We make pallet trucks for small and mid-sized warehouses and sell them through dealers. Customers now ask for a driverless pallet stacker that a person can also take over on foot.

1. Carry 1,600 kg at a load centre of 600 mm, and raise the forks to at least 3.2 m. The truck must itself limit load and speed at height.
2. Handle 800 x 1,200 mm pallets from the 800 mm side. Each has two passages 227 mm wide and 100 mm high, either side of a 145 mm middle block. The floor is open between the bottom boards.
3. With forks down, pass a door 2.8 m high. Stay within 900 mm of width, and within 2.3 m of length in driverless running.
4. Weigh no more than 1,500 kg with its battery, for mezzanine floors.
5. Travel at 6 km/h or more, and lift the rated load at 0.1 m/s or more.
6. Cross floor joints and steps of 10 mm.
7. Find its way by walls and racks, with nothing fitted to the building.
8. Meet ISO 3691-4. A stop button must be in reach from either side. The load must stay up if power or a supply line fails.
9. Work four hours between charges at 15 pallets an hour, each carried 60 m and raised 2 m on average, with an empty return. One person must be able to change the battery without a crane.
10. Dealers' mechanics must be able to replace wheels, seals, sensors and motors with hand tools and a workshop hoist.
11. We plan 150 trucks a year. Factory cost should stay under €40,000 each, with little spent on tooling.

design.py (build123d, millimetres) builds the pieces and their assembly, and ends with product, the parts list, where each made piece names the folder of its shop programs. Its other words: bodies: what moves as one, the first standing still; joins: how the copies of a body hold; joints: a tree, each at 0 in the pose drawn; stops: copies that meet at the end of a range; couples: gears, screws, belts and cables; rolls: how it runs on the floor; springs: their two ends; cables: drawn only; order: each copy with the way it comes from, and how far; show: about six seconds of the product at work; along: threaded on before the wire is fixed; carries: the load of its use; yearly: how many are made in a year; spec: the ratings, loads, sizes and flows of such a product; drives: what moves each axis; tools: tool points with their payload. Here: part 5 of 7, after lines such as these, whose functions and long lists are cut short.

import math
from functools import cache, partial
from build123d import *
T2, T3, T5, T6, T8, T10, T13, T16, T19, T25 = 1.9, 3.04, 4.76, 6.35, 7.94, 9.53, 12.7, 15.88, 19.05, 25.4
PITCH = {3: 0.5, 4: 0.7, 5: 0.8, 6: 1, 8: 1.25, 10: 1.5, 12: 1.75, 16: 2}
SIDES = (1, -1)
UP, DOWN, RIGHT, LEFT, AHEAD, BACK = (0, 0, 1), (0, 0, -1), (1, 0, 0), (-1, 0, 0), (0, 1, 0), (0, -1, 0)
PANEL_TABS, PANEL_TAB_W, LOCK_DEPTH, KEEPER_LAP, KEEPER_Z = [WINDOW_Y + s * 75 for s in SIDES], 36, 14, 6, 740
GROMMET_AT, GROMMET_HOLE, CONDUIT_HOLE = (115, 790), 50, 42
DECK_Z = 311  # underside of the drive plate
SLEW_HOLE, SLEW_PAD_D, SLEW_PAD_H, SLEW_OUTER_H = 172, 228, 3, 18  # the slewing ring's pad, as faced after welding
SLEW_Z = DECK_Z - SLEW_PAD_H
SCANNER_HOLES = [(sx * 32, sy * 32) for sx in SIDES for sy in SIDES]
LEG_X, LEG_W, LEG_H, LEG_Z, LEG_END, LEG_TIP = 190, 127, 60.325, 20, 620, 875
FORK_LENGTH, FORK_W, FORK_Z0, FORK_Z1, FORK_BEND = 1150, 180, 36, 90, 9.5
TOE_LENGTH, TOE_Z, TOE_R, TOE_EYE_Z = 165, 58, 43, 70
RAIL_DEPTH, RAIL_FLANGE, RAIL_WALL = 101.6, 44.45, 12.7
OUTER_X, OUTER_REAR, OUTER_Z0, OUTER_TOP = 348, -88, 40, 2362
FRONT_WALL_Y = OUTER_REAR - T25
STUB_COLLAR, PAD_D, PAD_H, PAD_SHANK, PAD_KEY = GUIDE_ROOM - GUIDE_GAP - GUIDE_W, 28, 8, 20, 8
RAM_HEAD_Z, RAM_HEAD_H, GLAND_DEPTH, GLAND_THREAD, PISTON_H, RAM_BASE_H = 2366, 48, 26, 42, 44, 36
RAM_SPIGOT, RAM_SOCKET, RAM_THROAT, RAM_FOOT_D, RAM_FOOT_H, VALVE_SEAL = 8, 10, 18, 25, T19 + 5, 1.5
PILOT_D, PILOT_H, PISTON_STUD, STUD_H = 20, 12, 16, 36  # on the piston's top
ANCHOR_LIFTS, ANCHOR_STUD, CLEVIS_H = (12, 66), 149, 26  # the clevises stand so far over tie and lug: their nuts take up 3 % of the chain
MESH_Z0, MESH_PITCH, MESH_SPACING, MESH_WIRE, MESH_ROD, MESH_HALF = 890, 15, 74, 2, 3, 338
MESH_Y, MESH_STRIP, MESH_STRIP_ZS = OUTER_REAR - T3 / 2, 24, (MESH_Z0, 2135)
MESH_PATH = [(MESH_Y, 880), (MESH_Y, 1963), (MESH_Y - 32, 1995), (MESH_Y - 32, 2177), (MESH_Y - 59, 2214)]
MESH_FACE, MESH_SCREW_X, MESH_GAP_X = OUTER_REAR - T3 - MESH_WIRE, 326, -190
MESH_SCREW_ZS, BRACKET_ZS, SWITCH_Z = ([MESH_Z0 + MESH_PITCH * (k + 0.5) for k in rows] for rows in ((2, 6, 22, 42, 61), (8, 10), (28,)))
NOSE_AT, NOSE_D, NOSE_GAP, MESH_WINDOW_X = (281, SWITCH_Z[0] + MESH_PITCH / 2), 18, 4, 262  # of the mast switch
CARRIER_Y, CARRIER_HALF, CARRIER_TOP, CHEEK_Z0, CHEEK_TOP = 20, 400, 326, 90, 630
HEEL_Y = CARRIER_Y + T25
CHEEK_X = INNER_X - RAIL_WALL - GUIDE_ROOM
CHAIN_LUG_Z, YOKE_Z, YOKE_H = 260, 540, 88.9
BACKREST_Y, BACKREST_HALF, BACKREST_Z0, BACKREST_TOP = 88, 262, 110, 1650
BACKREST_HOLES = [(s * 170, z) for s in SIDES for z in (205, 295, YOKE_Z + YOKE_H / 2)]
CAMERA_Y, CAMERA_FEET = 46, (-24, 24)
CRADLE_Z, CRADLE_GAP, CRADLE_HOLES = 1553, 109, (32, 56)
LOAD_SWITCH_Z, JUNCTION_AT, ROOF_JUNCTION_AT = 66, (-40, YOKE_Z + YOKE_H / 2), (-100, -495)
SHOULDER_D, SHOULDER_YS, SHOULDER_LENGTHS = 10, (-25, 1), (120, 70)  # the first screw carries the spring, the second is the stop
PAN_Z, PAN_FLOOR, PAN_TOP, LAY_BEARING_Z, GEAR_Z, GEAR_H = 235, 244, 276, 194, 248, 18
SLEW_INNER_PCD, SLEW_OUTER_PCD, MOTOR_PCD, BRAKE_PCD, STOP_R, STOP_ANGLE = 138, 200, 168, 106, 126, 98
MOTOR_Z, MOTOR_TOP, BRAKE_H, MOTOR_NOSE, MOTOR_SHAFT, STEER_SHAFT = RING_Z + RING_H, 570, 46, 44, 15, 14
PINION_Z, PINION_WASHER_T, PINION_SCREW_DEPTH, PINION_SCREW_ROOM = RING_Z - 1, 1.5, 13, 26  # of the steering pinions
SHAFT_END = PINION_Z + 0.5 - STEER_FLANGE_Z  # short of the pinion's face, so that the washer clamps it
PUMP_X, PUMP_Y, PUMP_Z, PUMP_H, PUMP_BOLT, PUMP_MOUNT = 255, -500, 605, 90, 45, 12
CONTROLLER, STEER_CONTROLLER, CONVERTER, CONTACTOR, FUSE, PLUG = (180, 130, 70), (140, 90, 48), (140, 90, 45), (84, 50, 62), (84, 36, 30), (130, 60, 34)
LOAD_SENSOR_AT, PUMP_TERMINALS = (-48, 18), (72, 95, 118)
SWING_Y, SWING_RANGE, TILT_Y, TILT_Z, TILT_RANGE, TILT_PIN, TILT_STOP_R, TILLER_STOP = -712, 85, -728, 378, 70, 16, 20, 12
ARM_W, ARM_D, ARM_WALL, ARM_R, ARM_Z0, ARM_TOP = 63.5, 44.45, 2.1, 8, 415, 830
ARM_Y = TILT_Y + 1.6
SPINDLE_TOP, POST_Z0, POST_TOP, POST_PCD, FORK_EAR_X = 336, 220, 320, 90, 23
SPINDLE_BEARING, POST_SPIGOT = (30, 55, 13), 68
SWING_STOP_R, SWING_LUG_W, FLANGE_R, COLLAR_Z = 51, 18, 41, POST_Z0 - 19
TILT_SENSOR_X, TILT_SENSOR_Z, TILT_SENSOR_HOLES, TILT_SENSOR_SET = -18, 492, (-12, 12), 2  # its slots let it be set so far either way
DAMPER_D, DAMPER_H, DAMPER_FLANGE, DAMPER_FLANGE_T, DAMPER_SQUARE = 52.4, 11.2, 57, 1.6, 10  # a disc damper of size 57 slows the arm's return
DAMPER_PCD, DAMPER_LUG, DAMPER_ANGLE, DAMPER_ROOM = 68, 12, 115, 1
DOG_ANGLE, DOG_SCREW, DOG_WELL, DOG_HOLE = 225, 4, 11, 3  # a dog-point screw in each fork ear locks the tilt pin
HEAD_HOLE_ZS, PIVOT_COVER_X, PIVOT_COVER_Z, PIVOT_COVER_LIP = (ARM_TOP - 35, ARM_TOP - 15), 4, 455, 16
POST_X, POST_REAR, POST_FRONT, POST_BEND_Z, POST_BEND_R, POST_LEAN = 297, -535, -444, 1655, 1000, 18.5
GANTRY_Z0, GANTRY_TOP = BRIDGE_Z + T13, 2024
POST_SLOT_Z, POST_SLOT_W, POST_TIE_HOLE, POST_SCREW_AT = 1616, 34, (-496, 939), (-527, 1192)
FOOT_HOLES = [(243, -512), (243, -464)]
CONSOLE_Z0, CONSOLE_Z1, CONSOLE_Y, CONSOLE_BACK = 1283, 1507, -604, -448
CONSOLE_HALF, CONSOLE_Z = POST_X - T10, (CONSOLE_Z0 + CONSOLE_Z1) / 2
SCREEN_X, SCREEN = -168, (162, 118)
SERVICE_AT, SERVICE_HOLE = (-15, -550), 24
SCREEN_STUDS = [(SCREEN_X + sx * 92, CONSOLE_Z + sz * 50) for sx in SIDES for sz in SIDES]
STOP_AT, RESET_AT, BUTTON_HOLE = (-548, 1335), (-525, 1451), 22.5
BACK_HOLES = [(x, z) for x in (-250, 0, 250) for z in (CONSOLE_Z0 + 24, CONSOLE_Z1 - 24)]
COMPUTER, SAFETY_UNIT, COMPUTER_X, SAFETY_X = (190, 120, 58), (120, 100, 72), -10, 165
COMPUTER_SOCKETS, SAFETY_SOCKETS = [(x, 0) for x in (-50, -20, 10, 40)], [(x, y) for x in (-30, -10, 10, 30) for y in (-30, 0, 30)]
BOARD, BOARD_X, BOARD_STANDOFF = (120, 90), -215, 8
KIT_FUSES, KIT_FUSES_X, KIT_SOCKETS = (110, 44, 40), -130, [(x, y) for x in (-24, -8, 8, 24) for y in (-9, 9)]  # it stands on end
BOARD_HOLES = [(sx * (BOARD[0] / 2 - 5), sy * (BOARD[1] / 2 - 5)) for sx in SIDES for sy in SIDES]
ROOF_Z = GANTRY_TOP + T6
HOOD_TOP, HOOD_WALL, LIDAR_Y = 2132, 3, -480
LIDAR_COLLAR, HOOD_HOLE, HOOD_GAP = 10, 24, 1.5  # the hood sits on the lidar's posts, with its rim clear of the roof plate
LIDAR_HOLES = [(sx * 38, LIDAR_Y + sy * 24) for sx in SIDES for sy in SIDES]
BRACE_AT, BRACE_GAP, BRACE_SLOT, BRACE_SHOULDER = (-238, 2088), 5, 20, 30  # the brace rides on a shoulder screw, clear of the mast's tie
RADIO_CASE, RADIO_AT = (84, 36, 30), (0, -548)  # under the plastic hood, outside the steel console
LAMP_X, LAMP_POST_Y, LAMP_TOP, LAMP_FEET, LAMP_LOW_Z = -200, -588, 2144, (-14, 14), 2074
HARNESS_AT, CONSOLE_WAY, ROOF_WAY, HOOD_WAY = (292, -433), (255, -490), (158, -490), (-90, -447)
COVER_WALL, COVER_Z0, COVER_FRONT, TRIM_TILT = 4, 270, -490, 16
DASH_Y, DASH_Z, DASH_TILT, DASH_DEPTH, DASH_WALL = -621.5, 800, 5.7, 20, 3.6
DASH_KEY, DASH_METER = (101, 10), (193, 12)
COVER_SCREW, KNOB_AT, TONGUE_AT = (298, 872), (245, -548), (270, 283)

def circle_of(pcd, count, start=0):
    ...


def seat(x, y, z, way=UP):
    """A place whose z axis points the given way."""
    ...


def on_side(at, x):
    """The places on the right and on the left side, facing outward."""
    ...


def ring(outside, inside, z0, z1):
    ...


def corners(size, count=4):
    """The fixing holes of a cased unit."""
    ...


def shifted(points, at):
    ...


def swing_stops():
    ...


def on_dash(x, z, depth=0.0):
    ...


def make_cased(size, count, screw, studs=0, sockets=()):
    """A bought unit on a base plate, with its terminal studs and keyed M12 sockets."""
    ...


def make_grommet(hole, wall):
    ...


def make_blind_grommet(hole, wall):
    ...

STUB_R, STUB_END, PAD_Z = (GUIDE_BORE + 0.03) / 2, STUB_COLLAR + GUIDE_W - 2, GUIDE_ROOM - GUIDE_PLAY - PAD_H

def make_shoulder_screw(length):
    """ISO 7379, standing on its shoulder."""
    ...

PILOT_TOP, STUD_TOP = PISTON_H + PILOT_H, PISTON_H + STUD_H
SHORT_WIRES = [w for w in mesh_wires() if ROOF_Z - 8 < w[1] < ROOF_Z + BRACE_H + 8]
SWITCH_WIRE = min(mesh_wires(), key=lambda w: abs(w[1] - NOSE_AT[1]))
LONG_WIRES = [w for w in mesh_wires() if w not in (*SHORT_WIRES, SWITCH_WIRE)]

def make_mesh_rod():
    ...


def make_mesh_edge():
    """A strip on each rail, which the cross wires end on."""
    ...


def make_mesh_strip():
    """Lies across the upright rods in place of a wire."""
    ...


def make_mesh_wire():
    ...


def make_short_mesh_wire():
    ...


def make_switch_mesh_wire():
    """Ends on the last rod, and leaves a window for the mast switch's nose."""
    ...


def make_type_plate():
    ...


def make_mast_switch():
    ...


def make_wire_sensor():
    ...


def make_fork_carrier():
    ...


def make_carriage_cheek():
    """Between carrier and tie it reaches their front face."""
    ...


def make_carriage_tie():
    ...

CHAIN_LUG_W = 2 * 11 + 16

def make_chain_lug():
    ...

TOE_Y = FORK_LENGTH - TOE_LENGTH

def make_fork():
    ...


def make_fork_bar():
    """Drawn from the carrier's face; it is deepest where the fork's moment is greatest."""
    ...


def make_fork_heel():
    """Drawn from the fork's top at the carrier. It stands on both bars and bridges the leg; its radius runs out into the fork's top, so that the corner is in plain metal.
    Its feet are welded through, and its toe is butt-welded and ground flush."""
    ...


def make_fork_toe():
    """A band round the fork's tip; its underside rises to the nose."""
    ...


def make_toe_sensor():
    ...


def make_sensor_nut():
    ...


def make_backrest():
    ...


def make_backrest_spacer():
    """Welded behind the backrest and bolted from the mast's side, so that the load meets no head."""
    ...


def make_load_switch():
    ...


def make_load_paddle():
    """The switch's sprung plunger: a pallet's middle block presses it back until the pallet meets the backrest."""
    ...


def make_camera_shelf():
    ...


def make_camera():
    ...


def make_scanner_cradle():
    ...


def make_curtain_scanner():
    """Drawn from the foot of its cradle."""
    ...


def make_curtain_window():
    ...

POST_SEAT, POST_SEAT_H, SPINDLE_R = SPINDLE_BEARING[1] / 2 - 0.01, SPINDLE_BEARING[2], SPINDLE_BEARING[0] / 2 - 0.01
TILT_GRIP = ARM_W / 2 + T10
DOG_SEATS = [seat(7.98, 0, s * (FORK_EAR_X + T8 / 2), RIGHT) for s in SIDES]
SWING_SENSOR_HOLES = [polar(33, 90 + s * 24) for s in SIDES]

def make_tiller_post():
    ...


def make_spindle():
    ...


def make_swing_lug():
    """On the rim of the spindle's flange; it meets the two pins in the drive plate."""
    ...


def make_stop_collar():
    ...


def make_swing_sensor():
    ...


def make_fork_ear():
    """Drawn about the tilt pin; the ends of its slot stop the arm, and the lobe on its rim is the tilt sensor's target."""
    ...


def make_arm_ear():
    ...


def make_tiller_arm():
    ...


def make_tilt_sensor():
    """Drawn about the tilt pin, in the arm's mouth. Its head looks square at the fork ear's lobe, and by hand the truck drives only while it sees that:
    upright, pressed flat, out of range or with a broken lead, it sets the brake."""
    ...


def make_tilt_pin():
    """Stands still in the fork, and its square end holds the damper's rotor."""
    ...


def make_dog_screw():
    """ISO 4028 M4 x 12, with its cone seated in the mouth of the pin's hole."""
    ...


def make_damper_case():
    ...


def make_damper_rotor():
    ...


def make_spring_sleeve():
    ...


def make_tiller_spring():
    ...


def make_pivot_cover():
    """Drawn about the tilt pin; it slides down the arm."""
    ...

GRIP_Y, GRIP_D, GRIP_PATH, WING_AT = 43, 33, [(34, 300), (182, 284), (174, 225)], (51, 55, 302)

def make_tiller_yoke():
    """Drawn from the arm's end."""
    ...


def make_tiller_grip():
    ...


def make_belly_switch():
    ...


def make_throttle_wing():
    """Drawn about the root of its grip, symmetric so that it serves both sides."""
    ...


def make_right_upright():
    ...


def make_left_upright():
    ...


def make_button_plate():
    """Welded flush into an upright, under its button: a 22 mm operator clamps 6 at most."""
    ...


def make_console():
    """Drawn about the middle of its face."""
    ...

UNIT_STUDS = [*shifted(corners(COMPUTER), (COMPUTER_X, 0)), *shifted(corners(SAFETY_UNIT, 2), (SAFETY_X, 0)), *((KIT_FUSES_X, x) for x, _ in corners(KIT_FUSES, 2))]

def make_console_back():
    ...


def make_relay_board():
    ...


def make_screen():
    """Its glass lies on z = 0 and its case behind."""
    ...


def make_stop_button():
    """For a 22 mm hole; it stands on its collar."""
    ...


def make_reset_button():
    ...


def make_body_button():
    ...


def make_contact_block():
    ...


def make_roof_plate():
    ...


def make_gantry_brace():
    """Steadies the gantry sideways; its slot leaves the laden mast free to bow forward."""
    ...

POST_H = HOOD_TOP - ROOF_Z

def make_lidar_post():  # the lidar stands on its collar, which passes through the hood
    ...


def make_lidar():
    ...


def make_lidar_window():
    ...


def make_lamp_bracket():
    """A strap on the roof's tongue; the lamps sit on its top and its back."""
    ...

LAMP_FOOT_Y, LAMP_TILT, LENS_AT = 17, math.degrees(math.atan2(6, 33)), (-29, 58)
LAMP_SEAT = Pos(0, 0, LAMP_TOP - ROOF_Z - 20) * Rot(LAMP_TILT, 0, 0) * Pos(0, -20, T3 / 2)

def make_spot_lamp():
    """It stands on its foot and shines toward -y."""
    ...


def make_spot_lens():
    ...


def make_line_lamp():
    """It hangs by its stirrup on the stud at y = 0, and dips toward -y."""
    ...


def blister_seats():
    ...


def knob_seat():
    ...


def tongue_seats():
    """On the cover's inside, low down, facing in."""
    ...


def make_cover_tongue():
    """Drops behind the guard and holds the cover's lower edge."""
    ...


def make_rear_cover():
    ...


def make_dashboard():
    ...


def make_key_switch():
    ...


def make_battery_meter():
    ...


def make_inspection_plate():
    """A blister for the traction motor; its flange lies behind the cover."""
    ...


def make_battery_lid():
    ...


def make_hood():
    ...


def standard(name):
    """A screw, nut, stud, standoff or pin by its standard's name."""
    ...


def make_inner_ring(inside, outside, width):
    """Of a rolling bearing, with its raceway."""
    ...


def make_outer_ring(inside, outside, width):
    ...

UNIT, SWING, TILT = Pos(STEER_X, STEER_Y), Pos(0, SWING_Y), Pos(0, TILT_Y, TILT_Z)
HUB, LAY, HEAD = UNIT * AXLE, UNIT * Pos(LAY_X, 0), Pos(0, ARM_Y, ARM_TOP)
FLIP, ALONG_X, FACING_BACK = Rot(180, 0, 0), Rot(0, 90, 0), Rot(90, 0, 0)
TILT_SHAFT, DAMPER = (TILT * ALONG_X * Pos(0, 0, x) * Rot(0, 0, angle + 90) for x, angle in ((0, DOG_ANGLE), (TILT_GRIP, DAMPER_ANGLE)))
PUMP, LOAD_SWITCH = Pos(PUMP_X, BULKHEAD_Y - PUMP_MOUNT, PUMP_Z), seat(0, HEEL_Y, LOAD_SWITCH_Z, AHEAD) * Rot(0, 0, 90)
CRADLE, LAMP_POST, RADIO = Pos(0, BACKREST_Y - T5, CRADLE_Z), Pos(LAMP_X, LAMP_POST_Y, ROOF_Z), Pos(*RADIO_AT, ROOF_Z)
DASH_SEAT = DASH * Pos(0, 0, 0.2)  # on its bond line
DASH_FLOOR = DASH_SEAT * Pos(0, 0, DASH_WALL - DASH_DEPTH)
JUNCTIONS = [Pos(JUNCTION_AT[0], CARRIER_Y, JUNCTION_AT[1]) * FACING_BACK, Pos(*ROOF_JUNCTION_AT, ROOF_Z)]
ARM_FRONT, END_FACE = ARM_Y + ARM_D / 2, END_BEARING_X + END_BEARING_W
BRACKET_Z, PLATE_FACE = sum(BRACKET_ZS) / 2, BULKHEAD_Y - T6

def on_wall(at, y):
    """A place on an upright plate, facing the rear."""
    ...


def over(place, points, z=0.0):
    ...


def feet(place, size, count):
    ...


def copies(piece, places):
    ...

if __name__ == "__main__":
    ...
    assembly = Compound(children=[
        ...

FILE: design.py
        # Mesh guard and mast sensors
        *copies(make_mesh_rod(), [Pos((k - 3.5) * MESH_SPACING, *MESH_PATH[0]) for k in range(8)]),  # Mesh rod
        *copies(make_mesh_edge(), [Pos(s * MESH_SCREW_X, 0) for s in SIDES]),  # Mesh edge
        *copies(make_mesh_strip(), [Pos(0, y - T3 / 2, z) for (y, _), z in zip(MESH_PATH[1:], MESH_STRIP_ZS)]),  # Mesh strip
        *copies(make_mesh_wire(), [seat(MESH_HALF, y, z, RIGHT) for y, z in LONG_WIRES]),  # Mesh wire
        *copies(make_short_mesh_wire(), [seat(MESH_HALF, y, z, RIGHT) for y, z in SHORT_WIRES]),  # Short mesh wire
        seat(MESH_WINDOW_X, *SWITCH_WIRE, RIGHT) * make_switch_mesh_wire(),  # Switch mesh wire-1
        *copies(standard("ISO7380 M6x12"), [on_wall((s * MESH_SCREW_X, z), OUTER_REAR - T3) for s in SIDES for z in MESH_SCREW_ZS]),  # Mesh screw
        *copies(standard("ISO7380 M6x16"), [on_wall((MESH_SCREW_X, z), MESH_FACE - T2) for z in BRACKET_ZS]),  # Type plate screw
        *copies(ring(12, 6.4, 0, MESH_WIRE), [on_wall((x, z), OUTER_REAR - T3) for x, zs in ((MESH_SCREW_X, BRACKET_ZS + SWITCH_Z), (-MESH_SCREW_X, BRACKET_ZS)) for z in zs]),  # Mesh washer
        Pos(MESH_SCREW_X, MESH_FACE, BRACKET_Z) * make_type_plate(),  # Type plate-1
        Pos(MESH_SCREW_X, MESH_FACE, SWITCH_Z[0]) * make_mast_switch(),  # Mast switch-1
        Pos(-MESH_SCREW_X, MESH_FACE, BRACKET_Z) * make_wire_sensor(),  # Height sensor-1
        *copies(standard("ISO4762 M6x20"), [on_wall((x, z), MESH_FACE - 6) for x, zs in ((MESH_SCREW_X, SWITCH_Z), (-MESH_SCREW_X, BRACKET_ZS)) for z in zs]),  # Mast sensor screw
        # Carriage
        Pos(0, HEEL_Y) * make_fork_carrier(),  # Fork carrier-1
        *copies(make_carriage_cheek(), [Pos(s * (CHEEK_X - T19 / 2), 0) for s in SIDES]),  # Carriage cheek
        Pos(0, CARRIER_Y, YOKE_Z) * make_carriage_tie(),  # Carriage tie-1
        *copies(make_chain_lug(), [Pos(s * (CHEEK_X - T19 - CHAIN_LUG_W / 2), CARRIER_Y - 76.2, CHAIN_LUG_Z + 25.4) * Rot(0, 90 - 90 * s, 0) * Pos(0, 0, -25.4) for s in SIDES]),  # Chain lug
        *copies(make_fork(), [Pos(s * LEG_X, HEEL_Y) for s in SIDES]),  # Fork
        *copies(make_fork_bar(), [Pos(s * LEG_X + t * (FORK_W / 2 - T6 - T16 / 2), HEEL_Y) for s in SIDES for t in SIDES]),  # Fork bar
        *copies(make_fork_heel(), [Pos(s * LEG_X, HEEL_Y, FORK_Z1) for s in SIDES]),  # Fork heel
        *copies(make_fork_toe(), [Pos(s * LEG_X, HEEL_Y + TOE_Y) for s in SIDES]),  # Fork toe
        *copies(make_toe_sensor(), [seat(s * LEG_X, HEEL_Y + FORK_LENGTH, TOE_EYE_Z, AHEAD) for s in SIDES]),  # Toe sensor
        *copies(make_sensor_nut(), [Pos(s * LEG_X, HEEL_Y + FORK_LENGTH - TOE_R + math.sqrt((TOE_R - T5) ** 2 - 8.5 ** 2), TOE_EYE_Z) * Rot(-90, 0, 0) for s in SIDES]),  # Sensor nut
        LOAD_SWITCH * make_load_switch(),  # Load switch-1
        LOAD_SWITCH * make_load_paddle(),  # Load paddle-1
        *copies(standard("ISO4762 M6x20"), [seat(x, HEEL_Y + 6, LOAD_SWITCH_Z, AHEAD) for x, _ in corners(FUSE, 2)]),  # Load switch screw
        *copies(make_cased(FUSE, 2, 6), JUNCTIONS),  # Junction box
        *copies(standard("ISO4762 M6x12"), [p for box in JUNCTIONS for p in feet(box, FUSE, 2)]),  # Junction screw
        Pos(0, BACKREST_Y) * make_backrest(),  # Backrest-1
        *copies(make_backrest_spacer(), [seat(x, HEEL_Y, z, AHEAD) for x, z in BACKREST_HOLES]),  # Backrest spacer
        *copies(standard("ISO4017 M12x45"), [on_wall(at, CARRIER_Y) for at in BACKREST_HOLES]),  # Backrest bolt
        Pos(0, BACKREST_Y, BACKREST_TOP) * make_camera_shelf(),  # Camera shelf-1
        Pos(0, CAMERA_Y, BACKREST_TOP + T5) * make_camera(),  # Camera-1
        *copies(standard("ISO4762 M5x12"), [seat(x, CAMERA_Y, BACKREST_TOP, DOWN) for x in CAMERA_FEET]),  # Camera screw
        CRADLE * make_scanner_cradle(),  # Scanner cradle-1
        CRADLE * make_curtain_scanner(),  # Load scanner-1
        CRADLE * make_curtain_window(),  # Load scanner window-1
        *copies(standard("ISO7380 M5x12"), [CRADLE * seat(s * (CRADLE_GAP / 2 + T3), -y, 11, (s, 0, 0)) for s in SIDES for y in CRADLE_HOLES]),  # Cradle screw
        # Tiller
        SWING * make_tiller_post(),  # Tiller post-1
        *copies(standard("ISO4762 M6x20"), over(SWING * Pos(0, 0, DECK_Z - 10) * FLIP, circle_of(POST_PCD, 4, 45))),  # Post screw
        *copies(make_inner_ring(*SPINDLE_BEARING), [SWING * Pos(0, 0, z) for z in (POST_Z0, POST_TOP - POST_SEAT_H)]),  # Spindle inner ring
        *copies(make_outer_ring(*SPINDLE_BEARING), [SWING * Pos(0, 0, z) for z in (POST_Z0, POST_TOP - POST_SEAT_H)]),  # Spindle outer ring
        *copies(standard("ISO2338 12x24"), over(SWING, swing_stops(), DECK_Z)),  # Swing stop
        SWING * Pos(0, 0, POST_Z0) * make_swing_sensor(),  # Swing sensor-1
        *copies(standard("ISO4762 M4x20"), [p * FLIP for p in over(SWING, SWING_SENSOR_HOLES, POST_Z0 - 12)]),  # Swing sensor screw
        SWING * make_spindle(),  # Spindle-1
        SWING * Pos(0, 0, SPINDLE_TOP - 8) * make_swing_lug(),  # Swing lug-1
        SWING * Pos(0, 0, COLLAR_Z) * make_stop_collar(),  # Stop collar-1
        SWING * seat(0, -SPINDLE_R - 6, COLLAR_Z + 5.5, BACK) * standard("ISO4026 M6x6"),  # Collar screw-1
        SWING * Pos(0, 0, COLLAR_Z + 11) * ring(45, 36, 0, 6),  # Swing magnet-1
        *copies(make_fork_ear(), [TILT * Pos(s * (FORK_EAR_X + T8 / 2), 0) for s in SIDES]),  # Fork ear
        TILT_SHAFT * make_tilt_pin(),  # Tilt pin-1
        *copies(make_dog_screw(), [TILT_SHAFT * place for place in DOG_SEATS]),  # Tilt set screw
        DAMPER * make_damper_case(),  # Tilt damper-1
        TILT_SHAFT * Pos(0, 0, TILT_GRIP) * make_damper_rotor(),  # Damper rotor-1
        *copies(standard("ISO7380 M5x10"), over(DAMPER, circle_of(DAMPER_PCD, 2), DAMPER_FLANGE_T)),  # Damper screw
        TILT * ALONG_X * make_spring_sleeve(),  # Spring sleeve-1
        TILT * make_tiller_spring(),  # Tiller spring-1
        *copies(make_arm_ear(), [TILT * Pos(s * (ARM_W + T10) / 2, 0) for s in SIDES]),  # Arm ear
        *copies(ring(TILT_PIN + 2, TILT_PIN + 0.04, T10 - 10, T10), on_side((TILT_Y, TILT_Z), ARM_W / 2)),  # Tilt bush

        *copies(standard("ISO2338 12x18"), on_side((TILT_Y, TILT_Z + TILT_STOP_R), TILT_GRIP - 18)),  # Tilt stop
        Pos(0, ARM_Y, ARM_Z0) * make_tiller_arm(),  # Tiller arm-1
        TILT * make_tilt_sensor(),  # Tilt sensor-1
        *copies(standard("ISO7380 M4x10"), [seat(TILT_SENSOR_X, ARM_FRONT, TILT_SENSOR_Z + z, AHEAD) for z in TILT_SENSOR_HOLES]),  # Tilt sensor screw
        TILT * make_pivot_cover(),  # Pivot cover-1
        seat(PIVOT_COVER_X, ARM_FRONT - ARM_WALL, PIVOT_COVER_Z, BACK) * standard("CLINCH M4"),  # Pivot cover nut-1
        seat(PIVOT_COVER_X, ARM_Y + 25.2, PIVOT_COVER_Z, AHEAD) * standard("ISO7380 M4x8"),  # Pivot cover screw-1
        HEAD * make_tiller_yoke(),  # Tiller head-1
        HEAD * make_tiller_grip(),  # Tiller grip-1
        HEAD * make_belly_switch(),  # Belly switch-1
        *copies(make_throttle_wing(), [HEAD * Pos(s * WING_AT[0], *WING_AT[1:]) for s in SIDES]),  # Throttle wing
        *copies(standard("ISO7380 M6x12"), [seat(0, ARM_FRONT, z, AHEAD) for z in HEAD_HOLE_ZS]),  # Head screw
        # Gantry and console
        Pos() * make_right_upright(),  # Right upright-1
        Pos() * make_left_upright(),  # Left upright-1
        on_side(POST_SCREW_AT, POST_X)[1] * standard("ISO7380 M6x10"),  # Upright screw-1
        *copies(make_button_plate(), [*on_side(STOP_AT, POST_X), on_side(RESET_AT, POST_X)[0]]),  # Button plate
        *copies(ring(24, 13, 0, 2.5), [Pos(s * x, y, GANTRY_Z0 + T10) for s in SIDES for x, y in FOOT_HOLES]),  # Gantry washer
        *copies(standard("ISO4762 M12x25"), [Pos(s * x, y, GANTRY_Z0 + T10 + 2.5) for s in SIDES for x, y in FOOT_HOLES]),  # Gantry bolt
        Pos(0, CONSOLE_Y, CONSOLE_Z) * make_console(),  # Console-1
        Pos(0, CONSOLE_BACK, CONSOLE_Z) * make_console_back(),  # Console back-1
        *copies(standard("ISO7380 M5x8"), [seat(x, CONSOLE_BACK + T3, z, AHEAD) for x, z in BACK_HOLES]),  # Console screw
        *copies(standard("CLINCH M5"), [on_wall(at, CONSOLE_BACK - T3) for at in BACK_HOLES]),  # Console nut
        on_wall((COMPUTER_X, CONSOLE_Z), CONSOLE_BACK) * make_cased(COMPUTER, 4, 4, 0, COMPUTER_SOCKETS),  # Computer-1
        on_wall((SAFETY_X, CONSOLE_Z), CONSOLE_BACK) * make_cased(SAFETY_UNIT, 2, 4, 0, SAFETY_SOCKETS),  # Safety controller-1
        on_wall((KIT_FUSES_X, CONSOLE_Z), CONSOLE_BACK) * Rot(0, 0, 90) * make_cased(KIT_FUSES, 2, 4, 0, KIT_SOCKETS),  # Kit fuse box-1
        *copies(standard("STUD M4x14"), over(on_wall((0, CONSOLE_Z), CONSOLE_BACK), UNIT_STUDS, -T3)),  # Computer stud
        *copies(standard("ISO4032 M4"), over(on_wall((0, CONSOLE_Z), CONSOLE_BACK), UNIT_STUDS, 6)),  # Computer nut
        *copies(standard("STANDOFF M3x8"), over(on_wall((BOARD_X, CONSOLE_Z), CONSOLE_BACK + T3), BOARD_HOLES)),  # Standoff
        on_wall((BOARD_X, CONSOLE_Z), CONSOLE_BACK + T3 - BOARD_STANDOFF) * make_relay_board(),  # Relay board-1
        *copies(standard("ISO4762 M3x6"), over(on_wall((BOARD_X, CONSOLE_Z), CONSOLE_BACK + T3 - BOARD_STANDOFF), BOARD_HOLES, 1.6)),  # Board screw
        on_wall((SCREEN_X, CONSOLE_Z), CONSOLE_Y) * make_screen(),  # Touchscreen-1
        *copies(standard("STUD M4x16"), [seat(x, CONSOLE_Y, z, AHEAD) for x, z in SCREEN_STUDS]),  # Screen stud
        *copies(standard("ISO4032 M4"), [seat(x, CONSOLE_Y + T3 + 6, z, AHEAD) for x, z in SCREEN_STUDS]),  # Screen nut
        *copies(ring(90, BUTTON_HOLE, 0, 2), on_side(STOP_AT, POST_X)),  # Stop collar plate
        *copies(make_stop_button(), on_side(STOP_AT, POST_X + 2)),  # Stop button
        on_side(RESET_AT, POST_X)[0] * make_reset_button(),  # Reset button-1
        knob_seat() * make_body_button(),  # Body stop button-1
        *copies(make_contact_block(), [*on_side(STOP_AT, POST_X - T3), on_side(RESET_AT, POST_X - T3)[0], knob_seat() * Pos(0, 0, -COVER_WALL)]),  # Contact block
        DASH_FLOOR * Pos(*DASH_KEY, -DASH_WALL) * make_contact_block(),  # Key contact block-1
        Pos(0, 0, GANTRY_TOP) * make_roof_plate(),  # Roof plate-1
        *copies(make_grommet(CONDUIT_HOLE, T3), [Pos(s * CONSOLE_WAY[0], CONSOLE_WAY[1], z) for s, z in ((1, CONSOLE_Z0), (1, CONSOLE_Z1 - T3), (-1, CONSOLE_Z0))]),  # Console grommet
        Pos(*SERVICE_AT, CONSOLE_Z0) * make_blind_grommet(SERVICE_HOLE, T3),  # Service plug-1
        Pos(*ROOF_WAY, GANTRY_TOP) * make_grommet(CONDUIT_HOLE, T6),  # Roof grommet-1
        Pos(0, 0, ROOF_Z) * make_gantry_brace(),  # Gantry brace-1
        on_wall(BRACE_AT, FRONT_WALL_Y) * make_shoulder_screw(BRACE_SHOULDER),  # Brace screw-1
        RADIO * make_cased(RADIO_CASE, 2, 6, 0, [(0, 0)]),  # Radio-1
        *copies(standard("ISO4762 M6x12"), feet(RADIO, RADIO_CASE, 2)),  # Radio screw
        Pos() * make_hood(),  # Hood-1
        Pos(*HOOD_WAY, HOOD_TOP) * make_grommet(HOOD_HOLE, HOOD_WALL),  # Hood grommet-1
        *copies(make_lidar_post(), over(Pos(), LIDAR_HOLES, ROOF_Z)),  # Lidar post
        *copies(standard("ISO7380 M6x16"), [p * FLIP for p in over(Pos(), LIDAR_HOLES, GANTRY_TOP)]),  # Lidar screw
        Pos(0, LIDAR_Y, HOOD_TOP + HOOD_WALL) * make_lidar(),  # Lidar-1
        Pos(0, LIDAR_Y, HOOD_TOP + HOOD_WALL) * make_lidar_window(),  # Lidar window-1
        LAMP_POST * make_lamp_bracket(),  # Lamp bracket-1
        *copies(standard("ISO7380 M6x10"), [LAMP_POST * Pos(x, LAMP_FOOT_Y, T3) for x in LAMP_FEET]),  # Lamp bracket screw
        LAMP_POST * LAMP_SEAT * make_spot_lamp(),  # Spot lamp-1
        LAMP_POST * LAMP_SEAT * make_spot_lens(),  # Spot lens-1
        LAMP_POST * Pos(0, -T3 / 2, LAMP_LOW_Z - ROOF_Z) * make_line_lamp(),  # Line lamp-1
        *copies(standard("ISO7380 M8x16"), [LAMP_POST * LAMP_SEAT * Pos(0, 0, -T3) * FLIP, LAMP_POST * seat(0, T3 / 2, LAMP_LOW_Z - ROOF_Z, AHEAD)]),  # Lamp screw
        # Covers
        Pos() * make_rear_cover(),  # Rear cover-1
        *copies(make_cover_tongue(), tongue_seats()),  # Cover tongue
        *copies(ring(14, 6.4, 0, 1.2), [on_dash(s * COVER_SCREW[0], COVER_SCREW[1], -0.05) for s in SIDES]),  # Cover washer
        *copies(standard("ISO7380 M6x14"), [on_dash(s * COVER_SCREW[0], COVER_SCREW[1], -1.25) for s in SIDES]),  # Cover screw
        DASH_SEAT * make_dashboard(),  # Dashboard-1
        DASH_FLOOR * Pos(*DASH_KEY) * make_key_switch(),  # Key switch-1
        DASH_FLOOR * Pos(*DASH_METER) * make_battery_meter(),  # Battery meter-1
        DASH_FLOOR * Pos(*DASH_METER, -DASH_WALL) * ring(62, 52, -10, 0),  # Meter ring-1
        Pos() * make_inspection_plate(),  # Inspection plate-1
        *copies(standard("TAPPING 3.9x13"), blister_seats()),  # Inspection screw
        Pos() * make_battery_lid(),  # Battery lid-1
    ])


# ---------------------------------------------------------------- The product
PAINT, SHELL, BLACK, BRIGHT, ZINC, OILED = "#25282c paint", "#363735 plastic", "#141516 plastic", "steel", "zinc steel", "blackened steel"
S355, S235, C45, GEAR_STEEL = "structural steel S355", "mild steel S235", "steel C45", "case-hardening steel 16MnCr5"


def each(name, *numbers):
    """The copies of a piece: so many, or from one number to another."""
    first, last = numbers if len(numbers) == 2 else (1, numbers[0])
    return [f"{name}-{k}" for k in range(first, last + 1)]


def one(*names):
    return [f"{name}-1" for name in names]


def made(material, finish, *names, **more):
    return {name: {"folder": name.lower().replace(" ", "_"), "material": material, "finish": finish, **more} for name in names}


def bought(title, material, finish, grams, *threads):
    return {"bought": title, "material": material, "finish": finish, "grams": grams, **({"threads": list(threads)} if threads else {})}


def thread(male, d, start, end, pitch=None):
    return {"male": male, "d": d, "pitch": pitch or PITCH[d], "from": list(start), "to": list(end)}


def tapped(d, points, z0, z1):
    return [thread(False, d, (x, y, z0), (x, y, z1)) for x, y in points]


def joined(how, base, *others):
    return [[other, base, how] for other in others]


def paired(how, firsts, seconds):
    return [[a, b, how] for a, b in zip(firsts, seconds)]


def twice(names):
    return [name for name in names for _ in SIDES]


def hinge(name, on, at, axis, **more):
    return {"name": name, "type": "hinge", "on": on, "moves": more.pop("moves", name), "at": list(at.position if isinstance(at, Location) else at), "axis": list(axis), **more}


def put(names, way=None, travel=100, **more):
    if isinstance(names, str):
        names = [names] if names[0] == "@" or names[-1].isdigit() else one(names)
    return {"put": names, **({"from": list(way), "travel": travel} if way else {}), **more}


def from_sides(names, travel=100, sign=1):
    """The first half of the copies comes from the right and the second from the left."""
    half = len(names) // 2
    return [put(names[:half], (sign, 0, 0), travel), put(names[half:], (-sign, 0, 0), travel)]


def group(name, *steps):
    return {"group": name, "steps": list(steps)}


def way_of(place, sign=1):
    return [sign * round(v, 4) for v in place.z_axis.direction]


CENTRE_THREAD = thread(False, 5, (0, 0, SHAFT_END), (0, 0, SHAFT_END + PINION_SCREW_DEPTH))
BUTTON_THREAD = thread(True, 22, (0, 0, 0), (0, 0, -22), 1.5)
DRIVE_MOTOR, BRAKE, ENCODER = "AC traction motor 24 V 2.3 kW 4000 rpm with sensor bearing and keyed shaft", "spring-applied brake 24 V 25 W 23 Nm", "safety hollow-shaft encoder 24 V 1 W"
STEER_MOTOR, STEER_SENSOR = "geared steering motor 24 V 400 W 35:1 with encoder", "multi-turn absolute safety encoder 24 V 1 W, two channels"
POWER_PACK, TILLER_HEAD = "hydraulic power unit 24 V 3.2 kW 19 MPa, pump with motor, 6 l tank and valves", "CAN tiller head 24 V with throttle, lift, horn and belly switches"
BEVEL_SET, SLEWING_RING = "spiral bevel reducer set 6:42", "four-point slewing bearing 112 x 228, sealed"
CASTOR, LOAD_ROLLER = "swivel castor 150 x 54, polyurethane, 700 kg", "load roller 85 x 70, polyurethane, on two 6204 bearings"
LIDAR, LOAD_SCANNER, SPOT_LAMP = "navigation lidar 24 V 12 W", "laser scanner 24 V 6 W", "blue LED spot lamp 24 V 10 W"
PULLEY_ROLLERS = "full-complement roller bearing SL04 5004 PP, sealed, 20 x 42 x 30"
MAST_ROLLER, SPINDLE_BALLS = "sealed mast roller bearing 35 x 75.4 x 25, with oversizes 75.8 and 76.2", "ball bearing 6006-2RS, 30 x 55 x 13"
CAM_LOCK, PALLET_SWITCH = "cam lock M16, keyed, with a cam of 30", "pallet switch 24 V with a sprung plunger, 14 travel"
TILT_DAMPER = "rotary disc damper 57, 4.7 Nm at 20 rpm, square bore 10"
FASTENERS = {  # threads in the drive unit, the mast, the rams, the bogies and the tiller are set with thread locker, and the gear lid on flange sealant
    "ISO7380 M5x8": ["Console screw"], "ISO7380 M5x10 with thread lock": ["Damper screw"], "ISO7380 M5x12": ["Cradle screw", "Pinion screw"], "ISO7380 M6x10": ["Lamp bracket screw", "Upright screw"], "ISO7380 M6x12": ["Flag screw", "Head screw", "Mesh screw", "Ram guard screw"],
    "ISO7380 M6x14": ["Cover screw"], "ISO7380 M6x16": ["Type plate screw", "Lidar screw", "Skirt end screw"], "ISO7380 M8x16": ["Lamp screw", "Tie screw"], "ISO7380 M8x22": ["Guard screw"], "ISO7380 M8x55": ["Guard end screw"], "ISO7380 M10x12": ["Oil plug"], "ISO7380 M10x16": ["Skirt screw"], "ISO7380 M10x30": ["Castor screw"],
    "ISO4762 M3x6": ["Board screw"], "ISO4762 M4x10": ["Encoder screw"], "ISO4762 M4x20": ["Swing sensor screw"], "ISO4762 M5x6": ["Tongue screw"], "ISO4762 M5x12": ["Scanner screw", "Camera screw"], "ISO4762 M6x12": ["Unit screw", "Junction screw", "Radio screw"],
    "ISO4762 M6x20": ["Load switch screw", "Gear cover screw", "Mast sensor screw", "Post screw"], "ISO4762 M6x25": ["Motor screw"], "ISO4762 M6x55": ["Brake screw", "Jaw screw"],
    "ISO4762 M8x16": ["Steering stop", "Heat plate screw"], "ISO4762 M8x55": ["Steering motor screw"], "ISO4762 M8x65": ["Battery stop screw"], "ISO4762 M12x25": ["Gantry bolt"], "ISO4762 M12x35": ["Sheave bolt"],
    "ISO10642 M5x25": ["Clamp screw"], "ISO10642 M8x25": ["Lid screw"], "ISO10642 M8x70": ["Ring gear screw"], "ISO10642 M10x35": ["Slewing screw"], "ISO4026 M6x6": ["Collar screw"], "ISO4026 M6x8": ["Strap screw"], "ISO4026 M6x12": ["Bogie set screw"], "ISO4026 M16x16": ["Pad jam screw"],
    "ISO4017 M6x45": ["Sheave keeper"], "ISO4017 M8x20": ["End screw"], "ISO4017 M10x35": ["Pump bolt"], "ISO4017 M12x25": ["Wheel bolt"], "ISO4017 M12x45": ["Backrest bolt"], "ISO4017 M16x55": ["Mast bolt"], "ISO10642 M12x50": ["Rod bolt"],
    "ISO7089 M12": ["Gantry washer"], "CLINCH M5": ["Console nut"], "CLINCH M6": ["Cover nut"], "ISO4032 M4": ["Screen nut", "Computer nut"], "ISO4032 M12": ["Anchor nut"], "ISO4035 M12": ["Anchor top nut"], "ISO4035 M16x1.5": ["Lock nut", "Pinion nut"], "TAPPING 3.9x13": ["Inspection screw"], "CLINCH M4": ["Pivot cover nut"], "ISO7380 M4x8": ["Pivot cover screw", "Cam screw"], "ISO7380 M4x10": ["Tilt sensor screw"],
    "ISO2338 6x20": ["Lid dowel"], "ISO2338 10x24": ["Slewing dowel"], "ISO2338 12x18": ["Tilt stop"], "ISO2338 12x24": ["Swing stop"], "ISO2338 16x32": ["Steering stop pin"], "STANDOFF M3x8": ["Standoff"], "STUD M4x14": ["Computer stud"], "STUD M4x16": ["Screen stud"], "DIN6799 12": ["Pulley clip"],
    "ORING 133x2": ["Cover O-ring"], "ORING 41x2": ["Motor O-ring"], "BEARING 6201": ["Sheave inner ring", "Sheave outer ring"],
}
PIECES = {
    **made(S355, PAINT, "Bulkhead", "Front wall", "Battery side", "Drive side", "Battery floor", "Leg", "Leg cheek", "Leg nose", "Drive plate", "Bridge", "Castor stool", "Right outer rail", "Left outer rail", "Right inner rail", "Left inner rail"),
    **made(S355, PAINT, "Mast tie", "Upper tie", "Top tie", "Inner tie", "Lifting eye", "Head plate", "Ram seat", "Pulley lug", "Sheave lug", "Fork carrier", "Carriage cheek", "Carriage tie", "Chain lug", "Fork", "Fork bar", "Fork toe", "Cylinder barrel", "Ram base"),
    **made(S355, PAINT, "Ram jaw", "Arm ear", "Lamp bracket", "Leg web", "Inner top tie", "Head gusset", "Fork heel", "Slewing pad"),
    **made(S235, PAINT, "Battery stay", "Rear battery stay", "Button plate", "Gear guard", "Mast clamp post", "Carriage clamp post", "Battery stop", "Panel keeper", "Flag tongue", "Switch mesh wire", "Backrest spacer"),
    **made(S235, PAINT, "Battery guide", "Rear wall", "Wall tie", "Skirt lug", "Cover tab", "Skirt", "Skirt deck", "Scanner cheek", "Scanner shelf", "Guard", "Guard spacer", "Guard end spacer", "Battery panel", "Ram strap", "Ram guard", "Mast flag", "Mesh rod", "Mesh edge", "Mesh strip", "Mesh wire", "Short mesh wire"),
    **made(S235, PAINT, "Backrest", "Camera shelf", "Scanner cradle", "Tiller arm", "Right upright", "Left upright", "Console", "Console back", "Roof plate", "Gantry brace"),
    **made(S355, PAINT, "Ram head", threads=[thread(False, GLAND_THREAD, (0, 0, RAM_HEAD_H), (0, 0, RAM_THROAT), 1.5)]),
    **made("cast iron", OILED, "Gland", threads=[thread(True, GLAND_THREAD, (0, 0, -4), (0, 0, -GLAND_DEPTH), 1.5)]),
    **made(S235, ZINC, "Pulley spacer", "Sheave spacer", "Lidar post", "Castor shim", "Cover tongue", "Motor spacer", "Tension slider"),
    **made(S235, OILED, "Stop collar", "Tiller post"),
    **made(S355, OILED, "Bogie plate", "Fork ear", "Spindle", "Swing lug"),
    **made(S355, BRIGHT, "Gear lid", "Stop tube"),
    **made(S355, BRIGHT, "Roller stub", threads=[thread(False, 16, (0, 0, -RAIL_WALL), (0, 0, PAD_Z - 3))]),
    **made("phosphor bronze", "bronze", "Thrust pad", threads=[thread(True, 16, (0, 0, -4), (0, 0, -PAD_SHANK))]),
    **made(C45, BRIGHT, "Bogie pin", "Roller axle", "Pulley pin", "Tilt pin"),
    **made(C45, BRIGHT, "Piston", threads=[thread(True, PISTON_STUD, (0, 0, PILOT_TOP + 4), (0, 0, STUD_TOP))]),
    **made(C45, OILED, "Chain pulley"),
    **made(C45, "chrome", "Piston rod", threads=[thread(False, PISTON_STUD, (0, 0, PILOT_H + 1), (0, 0, STUD_H + 4))]),
    **made("alloy steel 42CrMo4", BRIGHT, "Wheel shaft", "Ring gear"),
    **made(GEAR_STEEL, BRIGHT, "Gear wheel", "Motor pinion", "Steering pinion"),
    **made("ductile iron", PAINT, "Gear housing"),
    **made("aluminium 6061-T6", PAINT, "Gear cover"),
    **made("aluminium 6061-T6", "aluminium", "Heat plate", "Type plate"),
    **made("spring steel", BRIGHT, "Tiller spring", "Tension spring"),
    **made("acetal (POM)", BLACK, "Cable sheave", "Spring sleeve"),
    **made("ABS", SHELL, "Rear cover"),
    **made("ABS", "#25282c plastic", "Battery lid", "Dashboard", "Hood"),
    **made("ASA", "#33373a plastic", "Inspection plate"),
    **made("ASA", "#1f2123 plastic", "Pivot cover"),
    **made("FR4", "green plastic", "Relay board"),
    **{name: {"bought": title, **({} if title[:2] in ("BE", "OR") else {"finish": ZINC if name in ("Inspection screw", "Mesh screw", "Type plate screw") else OILED})} for title, names in FASTENERS.items() for name in names},
    "Floor scanner": bought("safety laser scanner 24 V 8 W", "aluminium", BLACK, 1300, *tapped(5, SCANNER_HOLES, 0, 12)),
    "Panel lock": bought(CAM_LOCK, "zinc", "chrome", 15, thread(True, 16, (0, 0, 0), (0, 0, -LOCK_DEPTH + 0.1), 1.5)),
    "Lock plug": bought(CAM_LOCK, "zinc", "chrome", 12, *tapped(4, [(0, 0)], -LOCK_DEPTH - 2.8, -LOCK_DEPTH + 7.2)),
    "Lock cam": bought("lock cam 30 x 3, square hole 7", "steel", ZINC, 11),
    "Roller sleeve": bought(LOAD_ROLLER, "steel", BRIGHT, 200),
    "Load roller": bought(LOAD_ROLLER, "polyurethane on steel", "#3a1c16 plastic", 1200),
    "Bogie stop": bought("hardened pull dowel ISO 8735 A 12 m6 x 24", "steel", BRIGHT, 19),
    "Battery roller": bought("battery roller 30 x 204 on ball bearings, spindle 10, 160 kg", "steel", ZINC, 420),
    "Bolt sleeve": bought("hardened spacer sleeve 17 x 30 x 20", "steel", OILED, 75),
    "Mast lock washer": bought("pair of wedge-lock washers DIN 25201 M16, 17 x 25.4 x 3.4", "steel", ZINC, 7),
    **{name: bought(f"shoulder screw ISO 7379 10 x {length}, M8", "steel", OILED, grams, thread(True, 8, (0, 0, 0), (0, 0, -13))) for name, length, grams in zip(("Spring screw", "Slider stop", "Brace screw"), (*SHOULDER_LENGTHS, BRACE_SHOULDER), (89, 58, 34))},
    "Castor plate": bought(CASTOR, "steel", "black paint", 1200),
    "Castor fork": bought(CASTOR, "steel", "black paint", 1900),
    "Castor wheel": bought(CASTOR, "polyurethane on steel", BLACK, 2600),
    "Diamond pin": bought("hardened and ground diamond dowel pin, shank 6 r6 x 10, head 5.95 x 10", "steel", BRIGHT, 3.3),
    "Slewing diamond pin": bought("hardened and ground diamond dowel pin, shank 10 r6 x 10, head 9.95 x 10", "steel", BRIGHT, 9),
    "Shaft seal": bought("lip seal DIN 3760 38 x 50 x 7", "rubber NBR", "black rubber", 15),
    "Wheel bearing cone": bought("taper roller bearing 32006", "steel", BRIGHT, 70),
    "Wheel bearing cup": bought("taper roller bearing 32006", "steel", BRIGHT, 100),
    "End bearing cone": bought("taper roller bearing 30204", "steel", BRIGHT, 45),
    "End bearing cup": bought("taper roller bearing 30204", "steel", BRIGHT, 80),
    "Pinion bearing cone": bought("paired taper roller bearing 20 x 47 x 44", "steel", BRIGHT, 110),
    "Pinion bearing cup": bought("paired taper roller bearing 20 x 47 x 44", "steel", BRIGHT, 250),
    "End washer": bought("hardened washer DIN 6340 8.4 x 23 x 4", "steel", OILED, 11),
    "Crown key": bought("parallel key DIN 6885 A 8 x 7 x 56", "steel", BRIGHT, 24),
    "Bearing shim": bought("shim DIN 988 37 x 47 x 0.5", "steel", BRIGHT, 3),  # chosen at assembly: one sets the wheel bearings' play, and the pair round the pinion's bearing its depth in the mesh
    "Crown shim": bought("shim DIN 988 28 x 40 x 0.5", "steel", BRIGHT, 2.5),  # sets the bevels' backlash
    "Pinion circlip": {**bought("circlip DIN 472 47 x 1.75", "spring steel", OILED, 7.5), "flexible": True},
    "Foot circlip": {**bought("circlip DIN 471 25 x 1.2", "spring steel", OILED, 1.9), "flexible": True},
    "Spindle inner ring": bought(SPINDLE_BALLS, "steel", BRIGHT, 40),
    "Spindle outer ring": bought(SPINDLE_BALLS, "steel", BRIGHT, 76),
    "Plug washer": bought("sealing washer DIN 7603 10 x 14 x 1", "copper", "copper", 0.6),
    "Breather": bought("sintered breather M10", "brass", "brass", 10, thread(True, 10, (0, 0, 0), (0, 0, -10))),
    "Gear key": bought("parallel key DIN 6885 A 6 x 6 x 20", "steel", BRIGHT, 5),
    "Crown wheel": bought(BEVEL_SET, "steel", BRIGHT, 1250),
    "Bevel pinion": bought(BEVEL_SET, "steel", BRIGHT, 270, thread(True, 16, (0, 0, GEAR_Z + GEAR_H - 0.5), (0, 0, PAN_TOP - 2), 1.5)),
    "Drive wheel": bought("drive wheel 230 x 75, polyurethane, five bolts", "polyurethane on steel", BLACK, 7500),
    "Slewing inner ring": bought(SLEWING_RING, "steel", BRIGHT, 3800),
    "Slewing outer ring": bought(SLEWING_RING, "steel", BRIGHT, 2800, *tapped(10, circle_of(SLEW_OUTER_PCD, 8, 22.5), SLEW_Z, SLEW_Z - SLEW_OUTER_H)),
    "Traction stator": bought(DRIVE_MOTOR, "aluminium", "aluminium", 14500, *tapped(6, circle_of(BRAKE_PCD, 3, 90), MOTOR_TOP, MOTOR_TOP - 14)),
    "Traction rotor": bought(DRIVE_MOTOR, "steel", BRIGHT, 6500),
    "Brake body": bought(BRAKE, "steel", ZINC, 2900, *tapped(4, [(35, 0), (-35, 0)], BRAKE_H, BRAKE_H - 10)),
    "Brake disc": bought(BRAKE, "steel", OILED, 300),
    "Encoder body": bought(ENCODER, "aluminium", "aluminium", 250),
    "Encoder hub": bought(ENCODER, "steel", BRIGHT, 40),
    "Steering motor": bought(STEER_MOTOR, "steel", "black paint", 5800),
    "Steering motor shaft": bought(STEER_MOTOR, "steel", BRIGHT, 100, CENTRE_THREAD),
    "Steering sensor": bought(STEER_SENSOR, "aluminium", "aluminium", 450),
    "Steering sensor shaft": bought(STEER_SENSOR, "steel", BRIGHT, 100, CENTRE_THREAD),
    "Pinion washer": bought("wide washer 5.3 x 20 x 1.5", "steel", ZINC, 3.4),
    "Valve block": bought(POWER_PACK, "aluminium", "aluminium", 4500, *(thread(False, 10, (s * PUMP_BOLT, 0, 0), (s * PUMP_BOLT, -20, 0)) for s in SIDES), thread(False, 10, (LOAD_SENSOR_AT[0], -128, LOAD_SENSOR_AT[1]), (LOAD_SENSOR_AT[0], -114, LOAD_SENSOR_AT[1]), 1)),
    "Load sensor": bought("pressure sensor 25 MPa 24 V, M10 x 1 with its seal", "stainless steel", BRIGHT, 60, thread(True, 10, (0, 0, 0), (0, 0, -10), 1)),
    "Pump motor": bought(POWER_PACK, "steel", "black paint", 12000),
    "Oil tank": bought(POWER_PACK, "HDPE", "white plastic", 8000),
    "Pump mount": bought("spacer 36 x 11 x 12", "steel", ZINC, 87),
    "Battery": bought("lead-acid traction battery 24 V 250 Ah in its steel tray", "steel", "#303338 paint", 250000),
    "Battery plug": bought("battery connector 24 V 350 A", "PA6", "grey plastic", 600),
    "Motor controller": bought("AC motor controller 24 V 350 A with CAN, pre-charge, enable input, brake and valve outputs", "aluminium", BLACK, 1900),
    "Steering controller": bought("steering controller 24 V 50 A with CAN, pre-charge and enable input", "aluminium", BLACK, 700),
    "Converter": bought("isolated DC converter 24 V to 24 V 300 W", "aluminium", "aluminium", 800),
    "Contactor": bought("main contactor 24 V 400 A with mirror contact", "PA6", BLACK, 850),
    "Stop junction": bought("junction box 24 V 6 A, ten M12 sockets", "PA6", BLACK, 300),
    "Main fuse": bought("fuse 325 A in its holder", "PA6", BLACK, 150),
    "Steering fuse": bought("fuse 60 A in its holder", "PA6", BLACK, 120),
    "Control fuse": bought("fuse 20 A in its holder", "PA6", BLACK, 120),
    "Branch fuse box": bought("fuse box 24 V with three fuses, 5 A, 5 A and 10 A", "PA6", BLACK, 180),
    "Kit fuse box": bought("distribution box 24 V with a fuse of 2 A or 4 A at each outlet", "PA6", BLACK, 160),
    "Horn": bought("horn 24 V 1.5 A", "steel", "black paint", 250),
    "Grommet": bought("grommet for a 50 hole", "rubber EPDM", "black rubber", 7),
    "Console grommet": bought("grommet for a 42 hole, groove 3", "rubber EPDM", "black rubber", 4),
    "Roof grommet": bought("grommet for a 42 hole, groove 6", "rubber EPDM", "black rubber", 5),
    "Bulkhead grommet": bought("grommet for a 30 hole, groove 8", "rubber EPDM", "black rubber", 3),
    "Web grommet": bought("grommet for a 30 hole, groove 8", "rubber EPDM", "black rubber", 3),
    "Service plug": bought("blind grommet for a 24 hole, groove 3", "rubber EPDM", "black rubber", 3),
    "Wall grommet": bought("grommet for a 30 hole, groove 10", "rubber EPDM", "black rubber", 3),
    "Deck grommet": bought("grommet for a 70 hole, groove 16", "rubber EPDM", "black rubber", 10),
    "Hood grommet": bought("grommet for a 24 hole, groove 3", "rubber EPDM", "black rubber", 2),
    "Harness bush": bought("flanged cable bush for a 20 hole", "PA6", BLACK, 1),
    "Cable clamp": bought("twin clamp for two cables of 6", "PA6", BLACK, 10),
    "Mesh washer": bought("washer 6.4 x 12 x 2", "steel", OILED, 1.3),
    "Cover washer": bought("washer 6.4 x 14 x 1.2", "steel", OILED, 1.2),
    "Sensor nut": bought("lock nut M12 x 1", "brass", "chrome", 4, thread(False, 12, (0, 0, 0), (0, 0, -4), 1)),
    "Wiper": bought("rod wiper 31.75 x 40 x 6", "rubber NBR", "black rubber", 4),
    "Piston seal": bought("piston seal ring, U-cup 38.1 x 28.6 x 6.35, 93 Shore A, 40 MPa", "rubber polyurethane", "black rubber", 3),
    "Valve seal": bought("bonded seal M16, 16.7 x 24 x 1.5, steel and NBR", "steel", ZINC, 2.5),
    "Pulley inner ring": bought(PULLEY_ROLLERS, "steel", BRIGHT, 60),
    "Pulley outer ring": bought(PULLEY_ROLLERS, "steel", BRIGHT, 140),
    "Wear band": {**bought("PTFE guide tape 9.8 x 1.5", "PTFE", "brown plastic", 4), "flexible": True},
    "Burst valve": bought("hose-burst valve M16 x 1.5", "steel", ZINC, 110, thread(True, 16, (0, 0, 0), (0, 0, 18), 1.5)),
    "Guide roller": bought(MAST_ROLLER, "steel", BRIGHT, 480),
    "Guide inner ring": bought(MAST_ROLLER, "steel", BRIGHT, 170),
    "Chain anchor": bought("leaf chain anchor M12", "steel", OILED, 220, thread(True, 12, (0, 0, -4), (0, 0, -ANCHOR_STUD))),
    "Mast switch": bought("inductive mast switch 24 V, shielded M18 nose, 8 mm range", "PA6", "#2d3136 plastic", 150),  # the inner rail's foot leaves it with the forks at 2.5 m
    "Height sensor": bought("draw-wire sensor 24 V 1 W, 5 m", "aluminium", BLACK, 1100),  # 1.4 m of wire is out with the mast down, and 3.1 m at full lift
    "Wire end": bought("swaged wire end M6", "steel", ZINC, 8, thread(True, 6, (0, 0, 0), (0, 0, -9))),
    "Toe sensor": bought("photo sensor M12 24 V", "brass", "chrome", 25, thread(True, 12, (0, 0, 0), (0, 0, -42), 1)),
    "Junction box": bought("sensor junction box 24 V, M12 sockets", "PA6", BLACK, 150),
    "Load switch": bought(PALLET_SWITCH, "PA6", BLACK, 120),
    "Load paddle": bought(PALLET_SWITCH, "steel", ZINC, 80),
    "Camera": bought("3D camera 24 V 10 W", "aluminium", BLACK, 800, *tapped(5, [(x, 0) for x in CAMERA_FEET], 0, 12)),
    "Load scanner": bought(LOAD_SCANNER, "aluminium", "#1d5f8c paint", 1000, *(thread(False, 5, (s * CRADLE_GAP / 2, -y, 11), (s * (CRADLE_GAP / 2 - 12), -y, 11)) for s in SIDES for y in CRADLE_HOLES)),
    "Load scanner window": bought(LOAD_SCANNER, "PC", BLACK, 100),
    "Swing sensor": bought("magnetic angle sensor 5 V", "PA6", BLACK, 30),
    "Swing magnet": bought("ring magnet 36 x 45 x 6, magnetised across", "ferrite", BLACK, 15),
    "Tilt sensor": bought("inductive safety switch 24 V, two channels, normally open, 2 mm range", "PA6", BLACK, 40, *(thread(False, 4, *((TILT_SENSOR_X, ARM_FRONT - ARM_WALL - TILT_Y - y, TILT_SENSOR_Z - TILT_Z + z) for y in (0, 10))) for z in TILT_SENSOR_HOLES)),
    "Tilt damper": bought(TILT_DAMPER, "steel", ZINC, 68),
    "Damper rotor": bought(TILT_DAMPER, "PA6", BLACK, 7),
    "Tilt set screw": bought("dog-point set screw ISO 4028 M4 x 12", "steel", OILED, 1, thread(True, DOG_SCREW, (0, 0, 9.75), (0, 0, 0.5))),
    "Tilt bush": bought("plain bush 16 x 18 x 10", "bronze", "bronze", 4),
    "Tiller head": bought(TILLER_HEAD, "PA6-GF30", "#1f2123 plastic", 1100, *(thread(False, 6, (0, ARM_D / 2 - ARM_WALL, z - ARM_TOP), (0, ARM_D / 2 - 16, z - ARM_TOP)) for z in HEAD_HOLE_ZS)),
    "Tiller grip": bought(TILLER_HEAD, "PA6-GF30", "#3c3d3f plastic", 900),
    "Belly switch": bought(TILLER_HEAD, "PA6", BLACK, 80),
    "Throttle wing": bought(TILLER_HEAD, "PA6", BLACK, 40),
    "Radio": bought("WLAN client 24 V 4 W with built-in antennas, one M12 socket for supply and Ethernet", "PC", BLACK, 120),
    "Computer": bought("fanless navigation computer 24 V 40 W", "aluminium", "aluminium", 1500),
    "Safety controller": bought("safety controller 24 V 8 W", "PC", "yellow plastic", 450),
    "Touchscreen": bought("touchscreen 7 inch 24 V 8 W", "glass", "#68a820 plastic", 700),
    "Stop collar plate": bought("emergency stop plate 90, for a 22 hole", "PC", "#e8b80c plastic", 15),
    "Stop button": bought("emergency stop button 40, for a 22 hole", "PA6", "#d8301c plastic", 45, BUTTON_THREAD),
    "Reset button": bought("lit dome button 24 V, for a 22 hole", "PC", "#a8adb0 plastic", 50, BUTTON_THREAD),
    "Body stop button": bought("emergency stop knob 44, for a 22 hole", "PA6", "#d8301c plastic", 45, BUTTON_THREAD),
    "Key switch": bought("key switch 24 V, off, manual and driverless, for a 22 hole", "zinc", "#55585c paint", 60, BUTTON_THREAD),
    "Contact block": bought("contact block 24 V 6 A, two contacts, with ring nut M22", "PA6", BLACK, 30, thread(False, 22, (0, 0, 0), (0, 0, -22), 1.5)),
    "Key contact block": bought("contact block 24 V 6 A, four contacts, with ring nut M22", "PA6", BLACK, 35, thread(False, 22, (0, 0, 0), (0, 0, -22), 1.5)),
    "Battery meter": bought("battery and hour meter 24 V, 52", "PC", "#2d3136 plastic", 90, thread(True, 52, (0, 0, 0), (0, 0, -24), 1.5)),
    "Meter ring": bought("ring nut M52", "PA6", BLACK, 10, thread(False, 52, (0, 0, 0), (0, 0, -10), 1.5)),
    "Lidar": bought(LIDAR, "aluminium", BLACK, 2200, *tapped(6, shifted(LIDAR_HOLES, (0, -LIDAR_Y)), 0, 13)),

    "Lidar window": bought(LIDAR, "PC", "#8e1524 plastic", 200),
    "Spot lamp": bought(SPOT_LAMP, "aluminium", "black paint", 550, *tapped(8, [(0, 0)], 0, 14)),
    "Spot lens": bought(SPOT_LAMP, "PC", "#70787c plastic", 40),
    "Line lamp": bought("LED warning lamp 24 V 18 W", "aluminium", "black paint", 700, thread(False, 8, (0, 0, 0), (0, -14, 0))),
}
PIECES["Lidar post"]["threads"] = [thread(True, 6, (0, 0, POST_H + 5), (0, 0, POST_H + 14))]

RAILS, INNER_RAILS, UPRIGHTS = one("Right outer rail", "Left outer rail"), one("Right inner rail", "Left inner rail"), one("Right upright", "Left upright")
WIRES, SHORTS = each("Mesh wire", len(LONG_WIRES)), each("Short mesh wire", len(SHORT_WIRES))
STUB_PARTS = ("Roller stub", "Guide inner ring", "Thrust pad", "Pad jam screw")
BODIES = {
    "chassis": one("Bulkhead"),
